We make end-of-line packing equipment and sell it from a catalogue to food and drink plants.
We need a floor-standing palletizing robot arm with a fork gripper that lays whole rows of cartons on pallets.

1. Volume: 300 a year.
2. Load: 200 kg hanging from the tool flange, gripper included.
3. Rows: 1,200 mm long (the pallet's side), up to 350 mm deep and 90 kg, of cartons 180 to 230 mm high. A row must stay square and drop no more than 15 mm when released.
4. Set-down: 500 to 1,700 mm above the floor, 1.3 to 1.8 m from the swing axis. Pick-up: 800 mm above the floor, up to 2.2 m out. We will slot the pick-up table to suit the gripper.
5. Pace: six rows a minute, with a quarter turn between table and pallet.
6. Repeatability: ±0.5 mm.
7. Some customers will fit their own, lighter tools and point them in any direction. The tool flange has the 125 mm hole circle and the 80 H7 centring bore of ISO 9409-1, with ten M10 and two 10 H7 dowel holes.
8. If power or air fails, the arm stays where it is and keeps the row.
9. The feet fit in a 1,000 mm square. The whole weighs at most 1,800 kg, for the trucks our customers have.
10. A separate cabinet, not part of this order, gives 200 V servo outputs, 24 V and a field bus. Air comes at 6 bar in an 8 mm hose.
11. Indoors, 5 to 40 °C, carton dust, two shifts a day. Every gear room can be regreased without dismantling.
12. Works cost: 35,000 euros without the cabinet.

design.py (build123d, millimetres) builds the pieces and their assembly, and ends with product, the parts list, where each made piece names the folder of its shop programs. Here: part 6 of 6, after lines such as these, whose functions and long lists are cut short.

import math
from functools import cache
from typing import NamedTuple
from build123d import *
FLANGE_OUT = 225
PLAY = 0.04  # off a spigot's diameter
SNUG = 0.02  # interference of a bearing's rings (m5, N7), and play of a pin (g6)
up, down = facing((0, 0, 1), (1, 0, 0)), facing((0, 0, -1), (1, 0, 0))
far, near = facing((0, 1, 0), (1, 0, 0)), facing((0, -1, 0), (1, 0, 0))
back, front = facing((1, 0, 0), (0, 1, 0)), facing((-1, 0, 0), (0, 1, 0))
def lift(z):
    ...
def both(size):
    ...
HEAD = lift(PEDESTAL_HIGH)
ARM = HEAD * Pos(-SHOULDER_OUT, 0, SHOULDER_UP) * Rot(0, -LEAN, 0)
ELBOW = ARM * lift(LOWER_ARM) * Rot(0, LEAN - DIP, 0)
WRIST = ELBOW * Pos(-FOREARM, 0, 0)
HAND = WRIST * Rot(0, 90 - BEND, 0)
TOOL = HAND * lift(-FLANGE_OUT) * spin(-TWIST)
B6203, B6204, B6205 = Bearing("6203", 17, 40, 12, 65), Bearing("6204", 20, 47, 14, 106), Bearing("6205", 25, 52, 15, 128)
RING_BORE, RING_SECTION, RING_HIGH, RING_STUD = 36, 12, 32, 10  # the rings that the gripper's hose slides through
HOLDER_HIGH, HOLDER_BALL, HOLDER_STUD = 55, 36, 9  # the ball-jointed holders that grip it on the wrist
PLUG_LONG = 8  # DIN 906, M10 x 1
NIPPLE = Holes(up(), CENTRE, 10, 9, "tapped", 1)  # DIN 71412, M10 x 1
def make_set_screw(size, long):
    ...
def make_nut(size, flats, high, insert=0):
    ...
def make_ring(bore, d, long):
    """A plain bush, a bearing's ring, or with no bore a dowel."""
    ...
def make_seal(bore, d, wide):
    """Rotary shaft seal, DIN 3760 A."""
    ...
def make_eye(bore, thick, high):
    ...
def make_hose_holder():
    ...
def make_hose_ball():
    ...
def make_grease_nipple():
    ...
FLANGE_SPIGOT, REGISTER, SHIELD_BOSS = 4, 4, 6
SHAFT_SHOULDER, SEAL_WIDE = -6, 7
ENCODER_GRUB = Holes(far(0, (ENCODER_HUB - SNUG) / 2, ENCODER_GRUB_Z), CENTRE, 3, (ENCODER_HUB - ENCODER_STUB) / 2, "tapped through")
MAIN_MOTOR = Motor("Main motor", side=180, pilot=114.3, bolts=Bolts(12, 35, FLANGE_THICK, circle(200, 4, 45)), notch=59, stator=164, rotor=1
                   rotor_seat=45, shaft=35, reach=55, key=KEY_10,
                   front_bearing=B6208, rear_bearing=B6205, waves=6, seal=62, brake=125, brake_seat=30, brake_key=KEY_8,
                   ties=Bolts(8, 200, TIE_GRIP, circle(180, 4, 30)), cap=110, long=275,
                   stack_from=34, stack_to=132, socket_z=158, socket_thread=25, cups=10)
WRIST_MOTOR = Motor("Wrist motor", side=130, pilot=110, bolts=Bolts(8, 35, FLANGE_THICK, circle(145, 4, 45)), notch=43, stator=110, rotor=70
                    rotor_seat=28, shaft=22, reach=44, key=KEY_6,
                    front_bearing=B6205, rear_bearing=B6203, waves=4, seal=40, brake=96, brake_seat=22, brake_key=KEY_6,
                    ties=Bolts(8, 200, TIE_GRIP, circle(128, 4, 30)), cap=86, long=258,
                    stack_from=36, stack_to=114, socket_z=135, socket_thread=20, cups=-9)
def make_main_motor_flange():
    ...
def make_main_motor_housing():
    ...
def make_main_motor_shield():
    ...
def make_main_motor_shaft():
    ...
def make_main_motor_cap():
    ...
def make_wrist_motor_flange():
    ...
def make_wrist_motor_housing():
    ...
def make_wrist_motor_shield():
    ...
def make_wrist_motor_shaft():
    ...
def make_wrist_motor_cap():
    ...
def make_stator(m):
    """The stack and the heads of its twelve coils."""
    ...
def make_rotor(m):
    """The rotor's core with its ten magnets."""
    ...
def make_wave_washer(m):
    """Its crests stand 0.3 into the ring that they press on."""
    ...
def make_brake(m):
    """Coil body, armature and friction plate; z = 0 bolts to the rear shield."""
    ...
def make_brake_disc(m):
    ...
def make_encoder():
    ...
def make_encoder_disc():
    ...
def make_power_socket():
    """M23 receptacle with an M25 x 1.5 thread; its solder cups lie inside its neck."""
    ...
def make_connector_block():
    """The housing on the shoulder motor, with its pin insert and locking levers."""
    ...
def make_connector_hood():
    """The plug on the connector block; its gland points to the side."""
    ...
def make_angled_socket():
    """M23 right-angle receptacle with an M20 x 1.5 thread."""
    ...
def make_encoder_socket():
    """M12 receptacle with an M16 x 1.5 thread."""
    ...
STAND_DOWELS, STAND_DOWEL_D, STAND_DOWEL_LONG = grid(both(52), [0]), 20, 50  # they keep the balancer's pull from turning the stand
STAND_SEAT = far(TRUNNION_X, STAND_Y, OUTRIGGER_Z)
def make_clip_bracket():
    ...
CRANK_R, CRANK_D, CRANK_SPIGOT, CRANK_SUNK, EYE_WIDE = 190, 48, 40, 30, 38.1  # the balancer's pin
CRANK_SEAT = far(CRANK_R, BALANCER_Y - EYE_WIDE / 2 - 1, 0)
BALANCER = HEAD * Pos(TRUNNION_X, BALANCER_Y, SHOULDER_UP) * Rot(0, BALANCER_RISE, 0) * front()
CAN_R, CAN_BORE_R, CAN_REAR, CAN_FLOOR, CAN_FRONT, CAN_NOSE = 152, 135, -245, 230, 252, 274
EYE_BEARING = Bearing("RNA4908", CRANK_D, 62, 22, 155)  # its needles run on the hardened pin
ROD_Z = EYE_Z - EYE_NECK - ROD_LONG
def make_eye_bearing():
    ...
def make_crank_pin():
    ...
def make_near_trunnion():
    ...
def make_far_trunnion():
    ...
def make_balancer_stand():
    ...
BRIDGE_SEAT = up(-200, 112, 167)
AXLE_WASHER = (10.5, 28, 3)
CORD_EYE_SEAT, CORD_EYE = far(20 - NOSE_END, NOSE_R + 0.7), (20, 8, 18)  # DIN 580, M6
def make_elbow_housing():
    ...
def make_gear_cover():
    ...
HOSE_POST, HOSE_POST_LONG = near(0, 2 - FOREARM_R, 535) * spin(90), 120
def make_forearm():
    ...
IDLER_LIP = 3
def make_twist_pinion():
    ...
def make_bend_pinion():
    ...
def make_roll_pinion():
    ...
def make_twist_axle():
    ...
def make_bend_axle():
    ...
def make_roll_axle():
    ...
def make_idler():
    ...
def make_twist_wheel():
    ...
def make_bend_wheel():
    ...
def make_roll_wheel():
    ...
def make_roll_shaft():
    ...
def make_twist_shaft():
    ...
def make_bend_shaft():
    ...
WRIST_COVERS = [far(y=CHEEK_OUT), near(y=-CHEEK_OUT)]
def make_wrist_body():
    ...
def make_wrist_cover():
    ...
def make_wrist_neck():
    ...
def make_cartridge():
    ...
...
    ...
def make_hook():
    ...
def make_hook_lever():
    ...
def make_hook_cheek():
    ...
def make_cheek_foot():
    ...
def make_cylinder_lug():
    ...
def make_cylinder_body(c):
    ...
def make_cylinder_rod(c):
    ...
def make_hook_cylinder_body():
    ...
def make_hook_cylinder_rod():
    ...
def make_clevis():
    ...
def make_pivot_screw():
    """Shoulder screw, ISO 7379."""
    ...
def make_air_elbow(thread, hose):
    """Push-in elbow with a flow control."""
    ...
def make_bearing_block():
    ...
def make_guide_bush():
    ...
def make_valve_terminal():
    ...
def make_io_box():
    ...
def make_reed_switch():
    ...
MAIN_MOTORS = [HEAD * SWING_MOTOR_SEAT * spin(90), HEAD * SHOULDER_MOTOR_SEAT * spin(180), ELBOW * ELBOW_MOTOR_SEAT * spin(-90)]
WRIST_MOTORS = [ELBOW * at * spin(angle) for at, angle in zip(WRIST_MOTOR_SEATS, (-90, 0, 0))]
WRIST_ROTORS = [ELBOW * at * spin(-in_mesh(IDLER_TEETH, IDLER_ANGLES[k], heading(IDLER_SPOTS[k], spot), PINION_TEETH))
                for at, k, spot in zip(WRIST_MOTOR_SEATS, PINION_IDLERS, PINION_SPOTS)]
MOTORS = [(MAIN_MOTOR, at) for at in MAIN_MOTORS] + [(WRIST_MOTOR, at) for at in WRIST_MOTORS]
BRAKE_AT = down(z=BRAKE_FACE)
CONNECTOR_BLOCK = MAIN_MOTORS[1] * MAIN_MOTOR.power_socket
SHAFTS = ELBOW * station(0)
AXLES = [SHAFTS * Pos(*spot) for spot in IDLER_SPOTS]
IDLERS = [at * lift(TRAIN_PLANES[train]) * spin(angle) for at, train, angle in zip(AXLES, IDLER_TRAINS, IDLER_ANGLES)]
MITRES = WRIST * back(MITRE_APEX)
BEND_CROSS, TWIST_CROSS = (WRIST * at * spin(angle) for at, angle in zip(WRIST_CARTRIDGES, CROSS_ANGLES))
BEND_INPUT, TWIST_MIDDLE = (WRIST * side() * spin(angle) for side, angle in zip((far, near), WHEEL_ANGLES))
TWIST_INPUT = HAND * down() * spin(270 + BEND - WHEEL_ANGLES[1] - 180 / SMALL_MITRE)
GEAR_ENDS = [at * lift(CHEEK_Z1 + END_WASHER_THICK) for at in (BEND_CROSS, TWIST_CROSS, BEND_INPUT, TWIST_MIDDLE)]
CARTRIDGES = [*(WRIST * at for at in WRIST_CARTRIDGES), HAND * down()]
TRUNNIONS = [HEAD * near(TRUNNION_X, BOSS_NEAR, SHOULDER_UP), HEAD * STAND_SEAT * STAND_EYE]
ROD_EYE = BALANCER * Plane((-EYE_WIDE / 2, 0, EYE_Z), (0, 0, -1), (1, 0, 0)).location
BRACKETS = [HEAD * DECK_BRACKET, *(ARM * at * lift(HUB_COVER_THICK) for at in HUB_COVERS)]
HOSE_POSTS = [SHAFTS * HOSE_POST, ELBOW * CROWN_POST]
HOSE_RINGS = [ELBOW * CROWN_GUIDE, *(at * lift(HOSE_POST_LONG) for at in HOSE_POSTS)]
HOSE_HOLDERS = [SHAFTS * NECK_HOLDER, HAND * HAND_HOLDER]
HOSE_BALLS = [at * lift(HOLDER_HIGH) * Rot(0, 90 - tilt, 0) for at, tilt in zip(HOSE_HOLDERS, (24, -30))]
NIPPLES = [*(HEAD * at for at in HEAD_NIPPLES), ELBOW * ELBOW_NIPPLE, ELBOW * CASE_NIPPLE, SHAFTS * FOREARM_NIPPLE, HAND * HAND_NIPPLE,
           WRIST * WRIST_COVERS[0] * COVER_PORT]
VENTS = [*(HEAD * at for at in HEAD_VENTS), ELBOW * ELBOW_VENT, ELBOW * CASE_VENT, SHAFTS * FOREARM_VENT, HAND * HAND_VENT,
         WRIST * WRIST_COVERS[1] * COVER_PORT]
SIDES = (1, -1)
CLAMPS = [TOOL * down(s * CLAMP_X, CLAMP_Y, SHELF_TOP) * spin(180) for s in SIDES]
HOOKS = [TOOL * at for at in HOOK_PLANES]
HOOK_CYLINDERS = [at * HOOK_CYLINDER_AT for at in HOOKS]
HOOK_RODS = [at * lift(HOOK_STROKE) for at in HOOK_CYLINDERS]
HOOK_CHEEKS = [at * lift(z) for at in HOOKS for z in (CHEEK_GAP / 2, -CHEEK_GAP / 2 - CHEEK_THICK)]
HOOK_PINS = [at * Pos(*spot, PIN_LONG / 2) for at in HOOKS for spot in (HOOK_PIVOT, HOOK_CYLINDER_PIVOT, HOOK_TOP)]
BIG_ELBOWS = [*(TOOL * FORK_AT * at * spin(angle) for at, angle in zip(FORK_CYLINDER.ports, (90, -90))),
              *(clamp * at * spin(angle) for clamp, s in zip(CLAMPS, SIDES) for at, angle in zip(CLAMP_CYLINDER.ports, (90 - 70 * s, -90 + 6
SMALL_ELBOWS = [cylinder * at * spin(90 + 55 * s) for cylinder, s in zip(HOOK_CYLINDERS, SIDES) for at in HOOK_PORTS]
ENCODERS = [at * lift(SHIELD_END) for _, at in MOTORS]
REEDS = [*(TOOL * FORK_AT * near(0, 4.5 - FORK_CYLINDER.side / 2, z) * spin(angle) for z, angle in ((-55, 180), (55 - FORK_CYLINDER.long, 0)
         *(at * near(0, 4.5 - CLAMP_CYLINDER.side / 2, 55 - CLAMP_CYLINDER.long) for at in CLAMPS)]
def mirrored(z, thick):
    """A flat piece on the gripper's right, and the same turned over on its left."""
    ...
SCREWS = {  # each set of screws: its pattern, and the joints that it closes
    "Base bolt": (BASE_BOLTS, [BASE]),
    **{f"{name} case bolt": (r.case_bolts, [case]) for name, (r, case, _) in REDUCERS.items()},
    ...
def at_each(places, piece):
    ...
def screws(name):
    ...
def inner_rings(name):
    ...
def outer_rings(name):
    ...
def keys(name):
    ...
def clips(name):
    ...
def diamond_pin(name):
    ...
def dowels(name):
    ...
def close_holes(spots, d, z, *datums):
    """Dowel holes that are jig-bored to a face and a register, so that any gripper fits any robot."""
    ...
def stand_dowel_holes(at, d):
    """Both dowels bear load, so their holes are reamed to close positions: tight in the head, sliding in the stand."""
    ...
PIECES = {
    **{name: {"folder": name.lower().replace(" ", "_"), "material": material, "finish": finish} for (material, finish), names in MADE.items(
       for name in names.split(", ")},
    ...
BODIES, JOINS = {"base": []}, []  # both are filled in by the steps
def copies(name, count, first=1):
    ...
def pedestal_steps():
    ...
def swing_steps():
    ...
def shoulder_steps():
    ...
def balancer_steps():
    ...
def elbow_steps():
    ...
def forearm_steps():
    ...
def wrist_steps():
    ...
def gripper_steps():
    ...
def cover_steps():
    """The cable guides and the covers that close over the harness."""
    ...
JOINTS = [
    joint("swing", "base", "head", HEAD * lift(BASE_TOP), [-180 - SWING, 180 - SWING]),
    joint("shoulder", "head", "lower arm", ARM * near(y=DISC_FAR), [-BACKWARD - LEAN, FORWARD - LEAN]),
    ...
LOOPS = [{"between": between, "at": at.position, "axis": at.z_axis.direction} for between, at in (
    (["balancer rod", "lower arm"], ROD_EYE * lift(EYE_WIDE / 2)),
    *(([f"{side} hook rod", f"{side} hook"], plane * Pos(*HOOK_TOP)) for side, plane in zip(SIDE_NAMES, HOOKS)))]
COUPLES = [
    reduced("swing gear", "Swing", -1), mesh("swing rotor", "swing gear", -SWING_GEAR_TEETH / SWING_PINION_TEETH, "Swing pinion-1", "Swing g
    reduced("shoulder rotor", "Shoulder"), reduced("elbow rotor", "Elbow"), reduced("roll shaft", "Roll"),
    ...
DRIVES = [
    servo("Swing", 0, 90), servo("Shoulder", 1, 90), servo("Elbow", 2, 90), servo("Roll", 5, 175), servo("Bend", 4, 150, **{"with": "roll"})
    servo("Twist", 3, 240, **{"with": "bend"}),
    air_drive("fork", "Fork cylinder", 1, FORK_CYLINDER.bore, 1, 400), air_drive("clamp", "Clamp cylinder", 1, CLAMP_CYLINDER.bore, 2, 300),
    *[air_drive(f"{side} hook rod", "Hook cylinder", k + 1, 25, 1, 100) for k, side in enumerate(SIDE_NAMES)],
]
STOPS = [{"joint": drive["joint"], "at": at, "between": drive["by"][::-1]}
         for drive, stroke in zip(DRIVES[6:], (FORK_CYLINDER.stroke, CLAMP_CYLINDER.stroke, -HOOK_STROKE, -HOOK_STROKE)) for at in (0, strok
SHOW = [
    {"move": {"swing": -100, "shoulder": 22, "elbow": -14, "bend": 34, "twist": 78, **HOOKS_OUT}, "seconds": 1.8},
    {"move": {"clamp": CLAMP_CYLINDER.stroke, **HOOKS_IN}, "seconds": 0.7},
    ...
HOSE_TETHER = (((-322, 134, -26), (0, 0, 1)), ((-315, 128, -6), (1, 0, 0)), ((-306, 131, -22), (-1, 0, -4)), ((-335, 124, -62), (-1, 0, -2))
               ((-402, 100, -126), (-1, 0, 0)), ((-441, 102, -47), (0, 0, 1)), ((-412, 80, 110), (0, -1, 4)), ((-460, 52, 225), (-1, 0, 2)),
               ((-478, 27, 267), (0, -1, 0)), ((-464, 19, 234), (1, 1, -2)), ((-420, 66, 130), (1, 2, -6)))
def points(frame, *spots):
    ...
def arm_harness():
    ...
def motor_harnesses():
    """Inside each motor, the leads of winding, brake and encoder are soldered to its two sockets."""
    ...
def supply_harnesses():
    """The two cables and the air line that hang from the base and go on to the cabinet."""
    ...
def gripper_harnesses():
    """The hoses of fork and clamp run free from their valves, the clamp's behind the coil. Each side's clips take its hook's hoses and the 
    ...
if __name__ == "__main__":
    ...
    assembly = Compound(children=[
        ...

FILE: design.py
        ROD_EYE * lift((EYE_WIDE - EYE_BEARING.wide) / 2) * make_eye_bearing(),  # Eye bearing-1
        ARM * CRANK_SEAT * make_crank_pin(),  # Crank pin-1
        TRUNNIONS[0] * make_near_trunnion(),  # Near trunnion-1
        TRUNNIONS[1] * make_far_trunnion(),  # Far trunnion-1
        HEAD * STAND_SEAT * make_balancer_stand(),  # Balancer stand-1
        ELBOW * make_elbow_housing(),  # Elbow housing-1
        ELBOW * make_gear_cover(),  # Gear cover-1
        ELBOW * BRIDGE_SEAT * make_cable_bridge(),  # Cable bridge-1
        SHAFTS * make_forearm(),  # Forearm-1
        WRIST_ROTORS[0] * make_twist_pinion(),  # Twist pinion-1
        WRIST_ROTORS[1] * make_bend_pinion(),  # Bend pinion-1
        WRIST_ROTORS[2] * make_roll_pinion(),  # Roll pinion-1
        AXLES[0] * make_twist_axle(),  # Twist axle-1
        AXLES[1] * make_bend_axle(),  # Bend axle-1
        *at_each(AXLES[2:], make_roll_axle()),  # Roll axle
        *at_each(IDLERS, make_idler()),  # Idler
        *at_each([at * lift(IDLER_LIP + B6204.wide) for at in IDLERS], make_ring(*AXLE_WASHER)),  # Axle washer
        SHAFTS * make_twist_wheel(),  # Twist wheel-1
        SHAFTS * make_bend_wheel(),  # Bend wheel-1
        SHAFTS * make_roll_wheel(),  # Roll wheel-1
        SHAFTS * make_twist_shaft(),  # Twist shaft-1
        SHAFTS * make_bend_shaft(),  # Bend shaft-1
        SHAFTS * make_roll_shaft(),  # Roll shaft-1
        SHAFTS * make_wrist_neck(),  # Wrist neck-1
        MITRES * make_bend_mitre(),  # Bend mitre-1
        MITRES * make_twist_mitre(),  # Twist mitre-1
        WRIST * make_wrist_body(),  # Wrist body-1
        *at_each([WRIST * at for at in WRIST_COVERS], make_wrist_cover()),  # Wrist cover
        *at_each(CARTRIDGES, make_cartridge()),  # Cartridge
        *at_each(CARTRIDGES, make_bearing_spacer()),  # Bearing spacer
        BEND_CROSS * make_bend_mitre_shaft(),  # Bend mitre shaft-1
        *at_each([TWIST_CROSS, TWIST_MIDDLE, TWIST_INPUT], make_twist_mitre_shaft()),  # Twist mitre shaft
        *at_each([BEND_CROSS, TWIST_CROSS], make_cheek_pinion()),  # Cheek pinion
        *at_each([BEND_INPUT, TWIST_MIDDLE], make_cheek_wheel()),  # Cheek wheel
        *at_each(GEAR_ENDS, make_end_washer()),  # Gear end washer
        *at_each(GEAR_ENDS, make_end_screw()),  # Gear end screw
        HAND * make_tilting_housing(),  # Tilting housing-1
        TOOL * down(z=FLANGE_OUT) * make_tool_flange(),  # Tool flange-1
        *at_each(MAIN_MOTORS, make_main_motor_flange()),  # Main motor flange
        *at_each(MAIN_MOTORS, make_main_motor_housing()),  # Main motor housing
        *at_each(MAIN_MOTORS, make_main_motor_shield()),  # Main motor shield
        *at_each(MAIN_MOTORS, make_main_motor_shaft()),  # Main motor shaft
        *at_each(MAIN_MOTORS, make_main_motor_cap()),  # Main motor cap
        *at_each(MAIN_MOTORS, make_stator(MAIN_MOTOR)),  # Main motor stator
        *at_each(MAIN_MOTORS, make_rotor(MAIN_MOTOR)),  # Main motor rotor
        *at_each([at * BRAKE_AT for at in MAIN_MOTORS], make_brake(MAIN_MOTOR)),  # Main motor brake
        *at_each([at * BRAKE_AT for at in MAIN_MOTORS], make_brake_disc(MAIN_MOTOR)),  # Main motor brake disc
        *at_each([at * down(z=SEAL_WIDE - FLANGE_SPIGOT) for at in MAIN_MOTORS], make_seal(MAIN_MOTOR.front_bearing.bore, MAIN_MOTOR.seal, SEAL_WIDE)),  # Main motor seal
        *at_each([at * lift(MAIN_MOTOR.wave_z) for at in MAIN_MOTORS], make_wave_washer(MAIN_MOTOR)),  # Main motor wave washer
        *at_each(WRIST_MOTORS, make_wrist_motor_flange()),  # Wrist motor flange
        *at_each(WRIST_MOTORS, make_wrist_motor_housing()),  # Wrist motor housing
        *at_each(WRIST_MOTORS, make_wrist_motor_shield()),  # Wrist motor shield
        *at_each(WRIST_ROTORS, make_wrist_motor_shaft()),  # Wrist motor shaft
        *at_each(WRIST_MOTORS, make_wrist_motor_cap()),  # Wrist motor cap
        *at_each(WRIST_MOTORS, make_stator(WRIST_MOTOR)),  # Wrist motor stator
        *at_each(WRIST_ROTORS, make_rotor(WRIST_MOTOR)),  # Wrist motor rotor
        *at_each([at * BRAKE_AT for at in WRIST_MOTORS], make_brake(WRIST_MOTOR)),  # Wrist motor brake
        *at_each([at * BRAKE_AT for at in WRIST_ROTORS], make_brake_disc(WRIST_MOTOR)),  # Wrist motor brake disc
        *at_each([at * down(z=SEAL_WIDE - FLANGE_SPIGOT) for at in WRIST_MOTORS], make_seal(WRIST_MOTOR.front_bearing.bore, WRIST_MOTOR.seal, SEAL_WIDE)),  # Wrist motor seal
        *at_each([at * lift(WRIST_MOTOR.wave_z) for at in WRIST_MOTORS], make_wave_washer(WRIST_MOTOR)),  # Wrist motor wave washer
        *at_each([at * MAIN_MOTOR.power_socket for at in MAIN_MOTORS[::2]], make_power_socket()),  # Main motor socket
        CONNECTOR_BLOCK * make_connector_block(),  # Shoulder motor socket-1
        CONNECTOR_BLOCK * make_connector_hood(),  # Shoulder motor plug-1
        *at_each([at * WRIST_MOTOR.power_socket for at in WRIST_MOTORS], make_angled_socket()),  # Wrist motor socket
        *at_each(ENCODERS, make_encoder()),  # Encoder
        *at_each(ENCODERS, make_encoder_disc()),  # Encoder disc
        *at_each([at * ENCODER_GRUB.at for at in ENCODERS], make_set_screw(ENCODER_GRUB.d, ENCODER_GRUB.depth)),  # Encoder set screw
        *at_each([at * m.encoder_socket for m, at in MOTORS], make_encoder_socket()),  # Encoder socket
        *at_each(NIPPLES, make_grease_nipple()),  # Grease nipple
        *at_each(VENTS, make_set_screw(NIPPLE.d, PLUG_LONG)),  # Vent plug
        *at_each(BRACKETS, make_clip_bracket()),  # Clip bracket
        *clips("Trunk clip"),  # Trunk clip
        *clips("Arm clip"),  # Arm clip
        *clips("Motor clip"),  # Motor clip
        *clips("Hose clip"),  # Hose clip
        *clips("Gripper clip"),  # Gripper clip
        *clips("Coil clip"),  # Coil clip
        *at_each(HOSE_POSTS, make_spacer(8, HOLDER_STUD, 6, 13, HOSE_POST_LONG)),  # Hose post
        *at_each(HOSE_RINGS, make_eye(RING_BORE, RING_SECTION, RING_HIGH)),  # Hose ring
        ELBOW * CORD_EYE_SEAT * make_eye(*CORD_EYE),  # Cord eye-1
        *at_each(HOSE_HOLDERS, make_hose_holder()),  # Hose holder
        *at_each(HOSE_BALLS, make_hose_ball()),  # Hose ball
        TOOL * make_gripper_adapter(),  # Gripper adapter-1
        TOOL * lift(DECK_BOTTOM) * make_gripper_deck(),  # Gripper deck-1
        *at_each([TOOL * far(s * SIDE_X, FRAME_FRONT, SIDE_Z) for s in SIDES], make_side_tube()),  # Side tube
        *at_each([TOOL * at for at in TUBE_ENDS[:3]], make_tube_cap()),  # Tube cap
        TOOL * TUBE_ENDS[3] * make_box_plate(),  # Box plate-1
        *at_each([TOOL * Pos(s * SIDE_X, STRIPPER_Y - HANGER.deep / 2, HANGER_Z) for s in SIDES], make_stripper_post()),  # Stripper post
        *at_each([at * back(DECK_HALF, OUTRIGGER_AXIS) for at in HOOKS], make_outrigger()),  # Outrigger
        *at_each([at * CHEEK_FOOT_SEAT * lift(-OUTRIGGER_CAP_THICK) for at in HOOKS], make_outrigger_cap()),  # Outrigger cap
        *at_each([at * CHEEK_FOOT_SEAT for at in HOOKS], make_cheek_foot()),  # Cheek foot
        *at_each(mirrored(OUTRIGGER_TOP, SHELF_THICK), make_clamp_shelf()),  # Clamp shelf
        *at_each(HOOK_CHEEKS, make_hook_cheek()),  # Hook cheek
        *at_each(HOOK_CHEEKS, make_cylinder_lug()),  # Cylinder lug
        TOOL * far(y=STRIPPER_Y) * make_stripper_plate(),  # Stripper plate-1
        TOOL * END_PLATE_SEAT * make_end_plate(),  # End plate-1
        TOOL * IO_BOX * make_io_box(),  # Junction box-1
        TOOL * VALVES * make_valve_terminal(),  # Valve terminal-1
        *at_each([TOOL * Pos(x, 0, RAIL_BOTTOM) for x in both(RAIL_X)], make_frame_rail()),  # Frame rail
        *at_each([TOOL * at for at in PILLOWS], make_bearing_block()),  # Bearing block
        TOOL * YOKE_SEAT * make_fork_yoke(),  # Fork yoke-1
        *at_each([TOOL * YOKE_SEAT * Pos(*spot, SHAFT_BOLTS.grip) for spot in SHAFT_BOLTS.spots], make_fork_shaft()),  # Fork shaft
        *at_each([TOOL * Pos(x, BEAM_Y, BEAM_TOP) for x in both(POST_X)], make_fork_post()),  # Fork post
        TOOL * back(-BEAM_LONG / 2, BEAM_Y, BEAM_TOP - BEAM.deep / 2) * make_fork_beam(),  # Fork beam-1
        *at_each([TOOL * back(x - TINE_BLOCK.long / 2, BEAM_Y, TINE_TOP + TINE_BLOCK.deep / 2) for x in TINE_XS], make_tine_block()),  # Tine block
        *at_each([TOOL * Pos(x, BEAM_Y, TINE_TOP - TINE_THICK) for x in TINE_XS], make_tine()),  # Tine

        *at_each([at * lift(-NUT_PLATE_THICK) for name in ("Tine screw", "Yoke screw", "Stripper screw") for at in SCREWS[name][1]], make_nut_plate()),  # Nut plate
        *at_each([TOOL * at for at in CYLINDER_FEET], make_cylinder_foot()),  # Cylinder foot
        TOOL * FORK_AT * make_cylinder_body(FORK_CYLINDER),  # Fork cylinder-1
        TOOL * FORK_AT * make_cylinder_rod(FORK_CYLINDER),  # Fork cylinder rod-1
        TOOL * FORK_AT * lift(FORK_CYLINDER.shoulder) * make_nut(FORK_CYLINDER.thread, 24, LOCK_NUT),  # Rod nut-1
        *at_each(CLAMPS, make_cylinder_body(CLAMP_CYLINDER)),  # Clamp cylinder
        *at_each(CLAMPS, make_cylinder_rod(CLAMP_CYLINDER)),  # Clamp cylinder rod
        *at_each([TOOL * Pos(s * CLAMP_X, CLAMP_Y, CLAMP_ARM_TOP) for s in SIDES], make_rod_coupler()),  # Rod coupler
        *at_each([TOOL * Pos(s * GUIDE_X, CLAMP_Y, CLAMP_ARM_TOP) for s in SIDES], make_guide_rod()),  # Guide rod
        *at_each(SCREWS["Guide screw"][1], make_guide_bush()),  # Guide bush
        *at_each(mirrored(CLAMP_ARM_TOP - CLAMP_ARM_THICK, CLAMP_ARM_THICK), make_clamp_arm()),  # Clamp arm
        *at_each([TOOL * back(-CLAMP_BAR.long / 2, y, CLAMP_ARM_TOP - CLAMP_ARM_THICK - CLAMP_BAR.deep / 2) for y in CLAMP_BAR_YS], make_clamp_bar()),  # Clamp bar
        *at_each([at * HOOK_ROOT for at in HOOKS], make_hook()),  # Hook
        *at_each([at * lift(-LEVER_THICK / 2) for at in HOOKS], make_hook_lever()),  # Hook lever
        *at_each(HOOK_CYLINDERS, make_hook_cylinder_body()),  # Hook cylinder
        *at_each(HOOK_RODS, make_hook_cylinder_rod()),  # Hook cylinder rod
        *at_each([at * lift(HOOK_ROD_SHOULDER) for at in HOOK_RODS], make_nut(10, 16, CLEVIS_NUT)),  # Clevis lock nut
        *at_each([at * lift(HOOK_ROD_SHOULDER + CLEVIS_NUT) for at in HOOK_RODS], make_clevis()),  # Clevis
        *at_each(HOOK_PINS, make_pivot_screw()),  # Pivot screw
        *at_each([at * down(z=-PIN_LONG) for at in HOOK_PINS], make_nut(6, 10, 5.2, 1.8)),  # Pivot nut
        *at_each(BIG_ELBOWS, make_air_elbow(G_QUARTER, LARGE_HOSE)),  # Large air elbow
        *at_each(SMALL_ELBOWS, make_air_elbow(G_EIGHTH, SMALL_HOSE)),  # Small air elbow
        *at_each(REEDS[:2], make_reed_switch()),  # Fork cylinder switch
        *at_each(REEDS[2:], make_reed_switch()),  # Clamp cylinder switch
        *at_each([at * REED_GRUB.at for at in REEDS], make_set_screw(REED_GRUB.d, REED_HIGH)),  # Switch set screw
        *inner_rings("Main motor front bearing"),  # Main motor front bearing inner ring
        *outer_rings("Main motor front bearing"),  # Main motor front bearing outer ring
        *inner_rings("Main motor rear bearing"),  # Main motor rear bearing inner ring
        *outer_rings("Main motor rear bearing"),  # Main motor rear bearing outer ring
        *inner_rings("Wrist motor front bearing"),  # Wrist motor front bearing inner ring
        *outer_rings("Wrist motor front bearing"),  # Wrist motor front bearing outer ring
        *inner_rings("Wrist motor rear bearing"),  # Wrist motor rear bearing inner ring
        *outer_rings("Wrist motor rear bearing"),  # Wrist motor rear bearing outer ring
        *inner_rings("Idler bearing"),  # Idler bearing inner ring
        *outer_rings("Idler bearing"),  # Idler bearing outer ring
        *inner_rings("Twist shaft bearing"),  # Twist shaft bearing inner ring
        *outer_rings("Twist shaft bearing"),  # Twist shaft bearing outer ring
        *inner_rings("Pilot bearing"),  # Pilot bearing inner ring
        *outer_rings("Pilot bearing"),  # Pilot bearing outer ring
        *inner_rings("Bend shaft bearing"),  # Bend shaft bearing inner ring
        *outer_rings("Bend shaft bearing"),  # Bend shaft bearing outer ring
        *inner_rings("Roll shaft bearing"),  # Roll shaft bearing inner ring
        *outer_rings("Roll shaft bearing"),  # Roll shaft bearing outer ring
        *inner_rings("Cartridge bearing"),  # Cartridge bearing inner ring
        *outer_rings("Cartridge bearing"),  # Cartridge bearing outer ring
        *inner_rings("Support bearing"),  # Support bearing inner ring
        *outer_rings("Support bearing"),  # Support bearing outer ring
        *keys("Main motor key"),  # Main motor key
        *keys("Main motor brake key"),  # Main motor brake key
        *keys("Wrist motor key"),  # Wrist motor key
        *keys("Wrist motor brake key"),  # Wrist motor brake key
        *keys("Roll shaft key"),  # Roll shaft key
        *keys("Bend shaft key"),  # Bend shaft key
        *keys("Twist shaft key"),  # Twist shaft key
        *keys("Wrist key"),  # Wrist key
        *dowels("Base dowel"),  # Base dowel
        *dowels("Stand dowel"),  # Stand dowel
        *dowels("Gear cover dowel"),  # Gear cover dowel
        *dowels("Tool dowel"),  # Tool dowel
        *dowels("Deck dowel"),  # Deck dowel
        diamond_pin("Gear cover"),  # Gear cover diamond pin-1
        diamond_pin("Deck"),  # Deck diamond pin-1
        *screws("Base bolt"),  # Base bolt
        *screws("Swing case bolt"),  # Swing case bolt
        *screws("Shoulder case bolt"),  # Shoulder case bolt
        *screws("Elbow case bolt"),  # Elbow case bolt
        *screws("Roll case bolt"),  # Roll case bolt
        *screws("Bend case bolt"),  # Bend case bolt
        *screws("Twist case bolt"),  # Twist case bolt
        *screws("Swing carrier bolt"),  # Swing carrier bolt
        *screws("Shoulder carrier bolt"),  # Shoulder carrier bolt
        *screws("Elbow carrier bolt"),  # Elbow carrier bolt
        *screws("Roll carrier bolt"),  # Roll carrier bolt
        *screws("Bend carrier bolt"),  # Bend carrier bolt
        *screws("Twist carrier bolt"),  # Twist carrier bolt
        *screws("Main motor bolt"),  # Main motor bolt
        *screws("Main motor tie screw"),  # Main motor tie screw
        *screws("Main motor brake screw"),  # Main motor brake screw
        *screws("Main motor cap screw"),  # Main motor cap screw
        *screws("Wrist motor bolt"),  # Wrist motor bolt
        *screws("Wrist motor tie screw"),  # Wrist motor tie screw
        *screws("Wrist motor brake screw"),  # Wrist motor brake screw
        *screws("Wrist motor cap screw"),  # Wrist motor cap screw
        *screws("Connector block screw"),  # Connector block screw
        *screws("Encoder screw"),  # Encoder screw
        *screws("Swing gear screw"),  # Swing gear screw
        *screws("Trunnion screw"),  # Trunnion screw
        *screws("Stand bolt"),  # Stand bolt
        *screws("Crank bolt"),  # Crank bolt
        *screws("Spring plate bolt"),  # Spring plate bolt
        *screws("Balancer cap screw"),  # Balancer cap screw
        *screws("Hub cover screw"),  # Hub cover screw
        *screws("Bracket screw"),  # Bracket screw
        *screws("Trunk clip screw"),  # Trunk clip screw
        *screws("Arm clip screw"),  # Arm clip screw
        *screws("Motor clip screw"),  # Motor clip screw
        *screws("Hose clip screw"),  # Hose clip screw
        *screws("Gripper clip screw"),  # Gripper clip screw
        *screws("Coil clip screw"),  # Coil clip screw
        *screws("Gear cover screw"),  # Gear cover screw
        *screws("Twist axle bolt"),  # Twist axle bolt
        *screws("Bend axle bolt"),  # Bend axle bolt
        *screws("Roll axle bolt"),  # Roll axle bolt
        *screws("Forearm bolt"),  # Forearm bolt
        *screws("Wrist bolt"),  # Wrist bolt
        *screws("Cartridge screw"),  # Cartridge screw
        *screws("Wrist cover screw"),  # Wrist cover screw
        *screws("Panel screw"),  # Panel screw
        *screws("Lid screw"),  # Lid screw
        *screws("Bulkhead screw"),  # Bulkhead screw
        *screws("Board screw"),  # Board screw
        *screws("Earth screw"),  # Earth screw
        *screws("Bridge screw"),  # Bridge screw
        *screws("Tool bolt"),  # Tool bolt
        *screws("Deck bolt"),  # Deck bolt
        *screws("Foot bolt"),  # Foot bolt
        *screws("Hook bracket screw"),  # Hook bracket screw
        *screws("Side tube bolt"),  # Side tube bolt
        *screws("Stripper screw"),  # Stripper screw
        *screws("End plate screw"),  # End plate screw
        *screws("Junction box screw"),  # Junction box screw
        *screws("Valve screw"),  # Valve screw
        *screws("Rail screw"),  # Rail screw
        *screws("Bearing block screw"),  # Bearing block screw
        *screws("Fork shaft bolt"),  # Fork shaft bolt
        *screws("Yoke screw"),  # Yoke screw
        *screws("Tine screw"),  # Tine screw
        *screws("Fork cylinder screw"),  # Fork cylinder screw
        *screws("Clamp cylinder screw"),  # Clamp cylinder screw
        *screws("Guide screw"),  # Guide screw
        *screws("Clamp arm bolt"),  # Clamp arm bolt
    ])
    product = {
        "name": "Palletizing robot with fork gripper",
        "yearly": 300,
        "pieces": PIECES,
        "order": [*pedestal_steps(), *swing_steps(), *shoulder_steps(), *balancer_steps(), *elbow_steps(), *forearm_steps(), *wrist_steps(),
                  *gripper_steps(), *cover_steps()],
        "bodies": BODIES,
        "joins": JOINS,
        "joints": JOINTS,
        "loops": LOOPS,
        "couples": COUPLES,
        "stops": STOPS,
        "drives": DRIVES,
        "springs": [{"copy": name, "from": ["balancer rod", (BALANCER * lift(ROD_Z)).position],
                     "to": ["balancer", (BALANCER * lift(CAN_FLOOR)).position]} for name in ("Outer spring-1", "Inner spring-1")],
        # Electrics. The cabinet stands apart: it holds the six servo drives, the supplies, and the two-channel stop circuit, which cuts the drives and lets the brakes fall.
        # 200 V three-phase from each drive, by the power connector: U, V, W and earth to its motor (over a cycle 24 A to the shoulder, 14 A to swing and elbow and 7.5 A to a wrist motor; at peak 70 A to a main motor and 25 A to a wrist motor).
        # 24 V, 6 A, from the brake relays, by the power connector: a pair to each brake.
        # 5 V, 1 A, from the drives' encoder inputs, by the signal connector: a screened cable of two pairs to each encoder.
        # 3.6 V from the battery board: a pair to each encoder.
        # 24 V, 1 A, and a field bus pair from the cabinet's I/O, by the signal connector: the gripper's valve terminal, and on to the junction box, which reads four cylinder switches.
        # Air at 6 bar, by the bulkhead union: the valve terminal, and two hoses on to each cylinder. It passes bought parts only.
        "harnesses": [arm_harness(), *motor_harnesses(), *supply_harnesses(), *gripper_harnesses()],
        "cables": [{"d": 6, "finish": "#7a5a48 plastic",
                    "through": [["upper arm", *points(ELBOW, at), (ELBOW * Pos(*way)).position - ELBOW.position] for at, way in HOSE_TETHER]}],
        "tools": [{"on": "Tool flange-1", "at": TOOL.position, "payload_kg": 200}],  # the bare robot's rating: this gripper takes half of it
        "tolerances": {
            "Turning head": stand_dowel_holes(STAND_SEAT * lift(-STAND_DOWEL_LONG / 4), STAND_DOWEL_D - SNUG),
            "Balancer stand": stand_dowel_holes(up(z=STAND_DOWEL_LONG / 4), STAND_DOWEL_D + SNUG),
            "Tool flange": close_holes(TOOL_DOWELS, TOOL_DOWEL_D, FLANGE_OUT - 6, (0.47 * TOOL_PCD, 16, FLANGE_OUT), (TOOL_BORE / 2, 0, FLANGE_OUT - 4)),
            "Gripper adapter": close_holes(TOOL_DOWELS[:1], TOOL_DOWEL_D, -6, (0.47 * TOOL_PCD, 16, 0), ((TOOL_BORE - 2 * PLAY) / 2, 0, 3))},
        "show": SHOW,
        "stands": False,
        "mounted": copies("Pedestal foot", 4),
        "spec": {"grams": 1635000, "volts": 200, "mates": [["Tool flange-1", f"PCD {TOOL_PCD}"]]},
    }
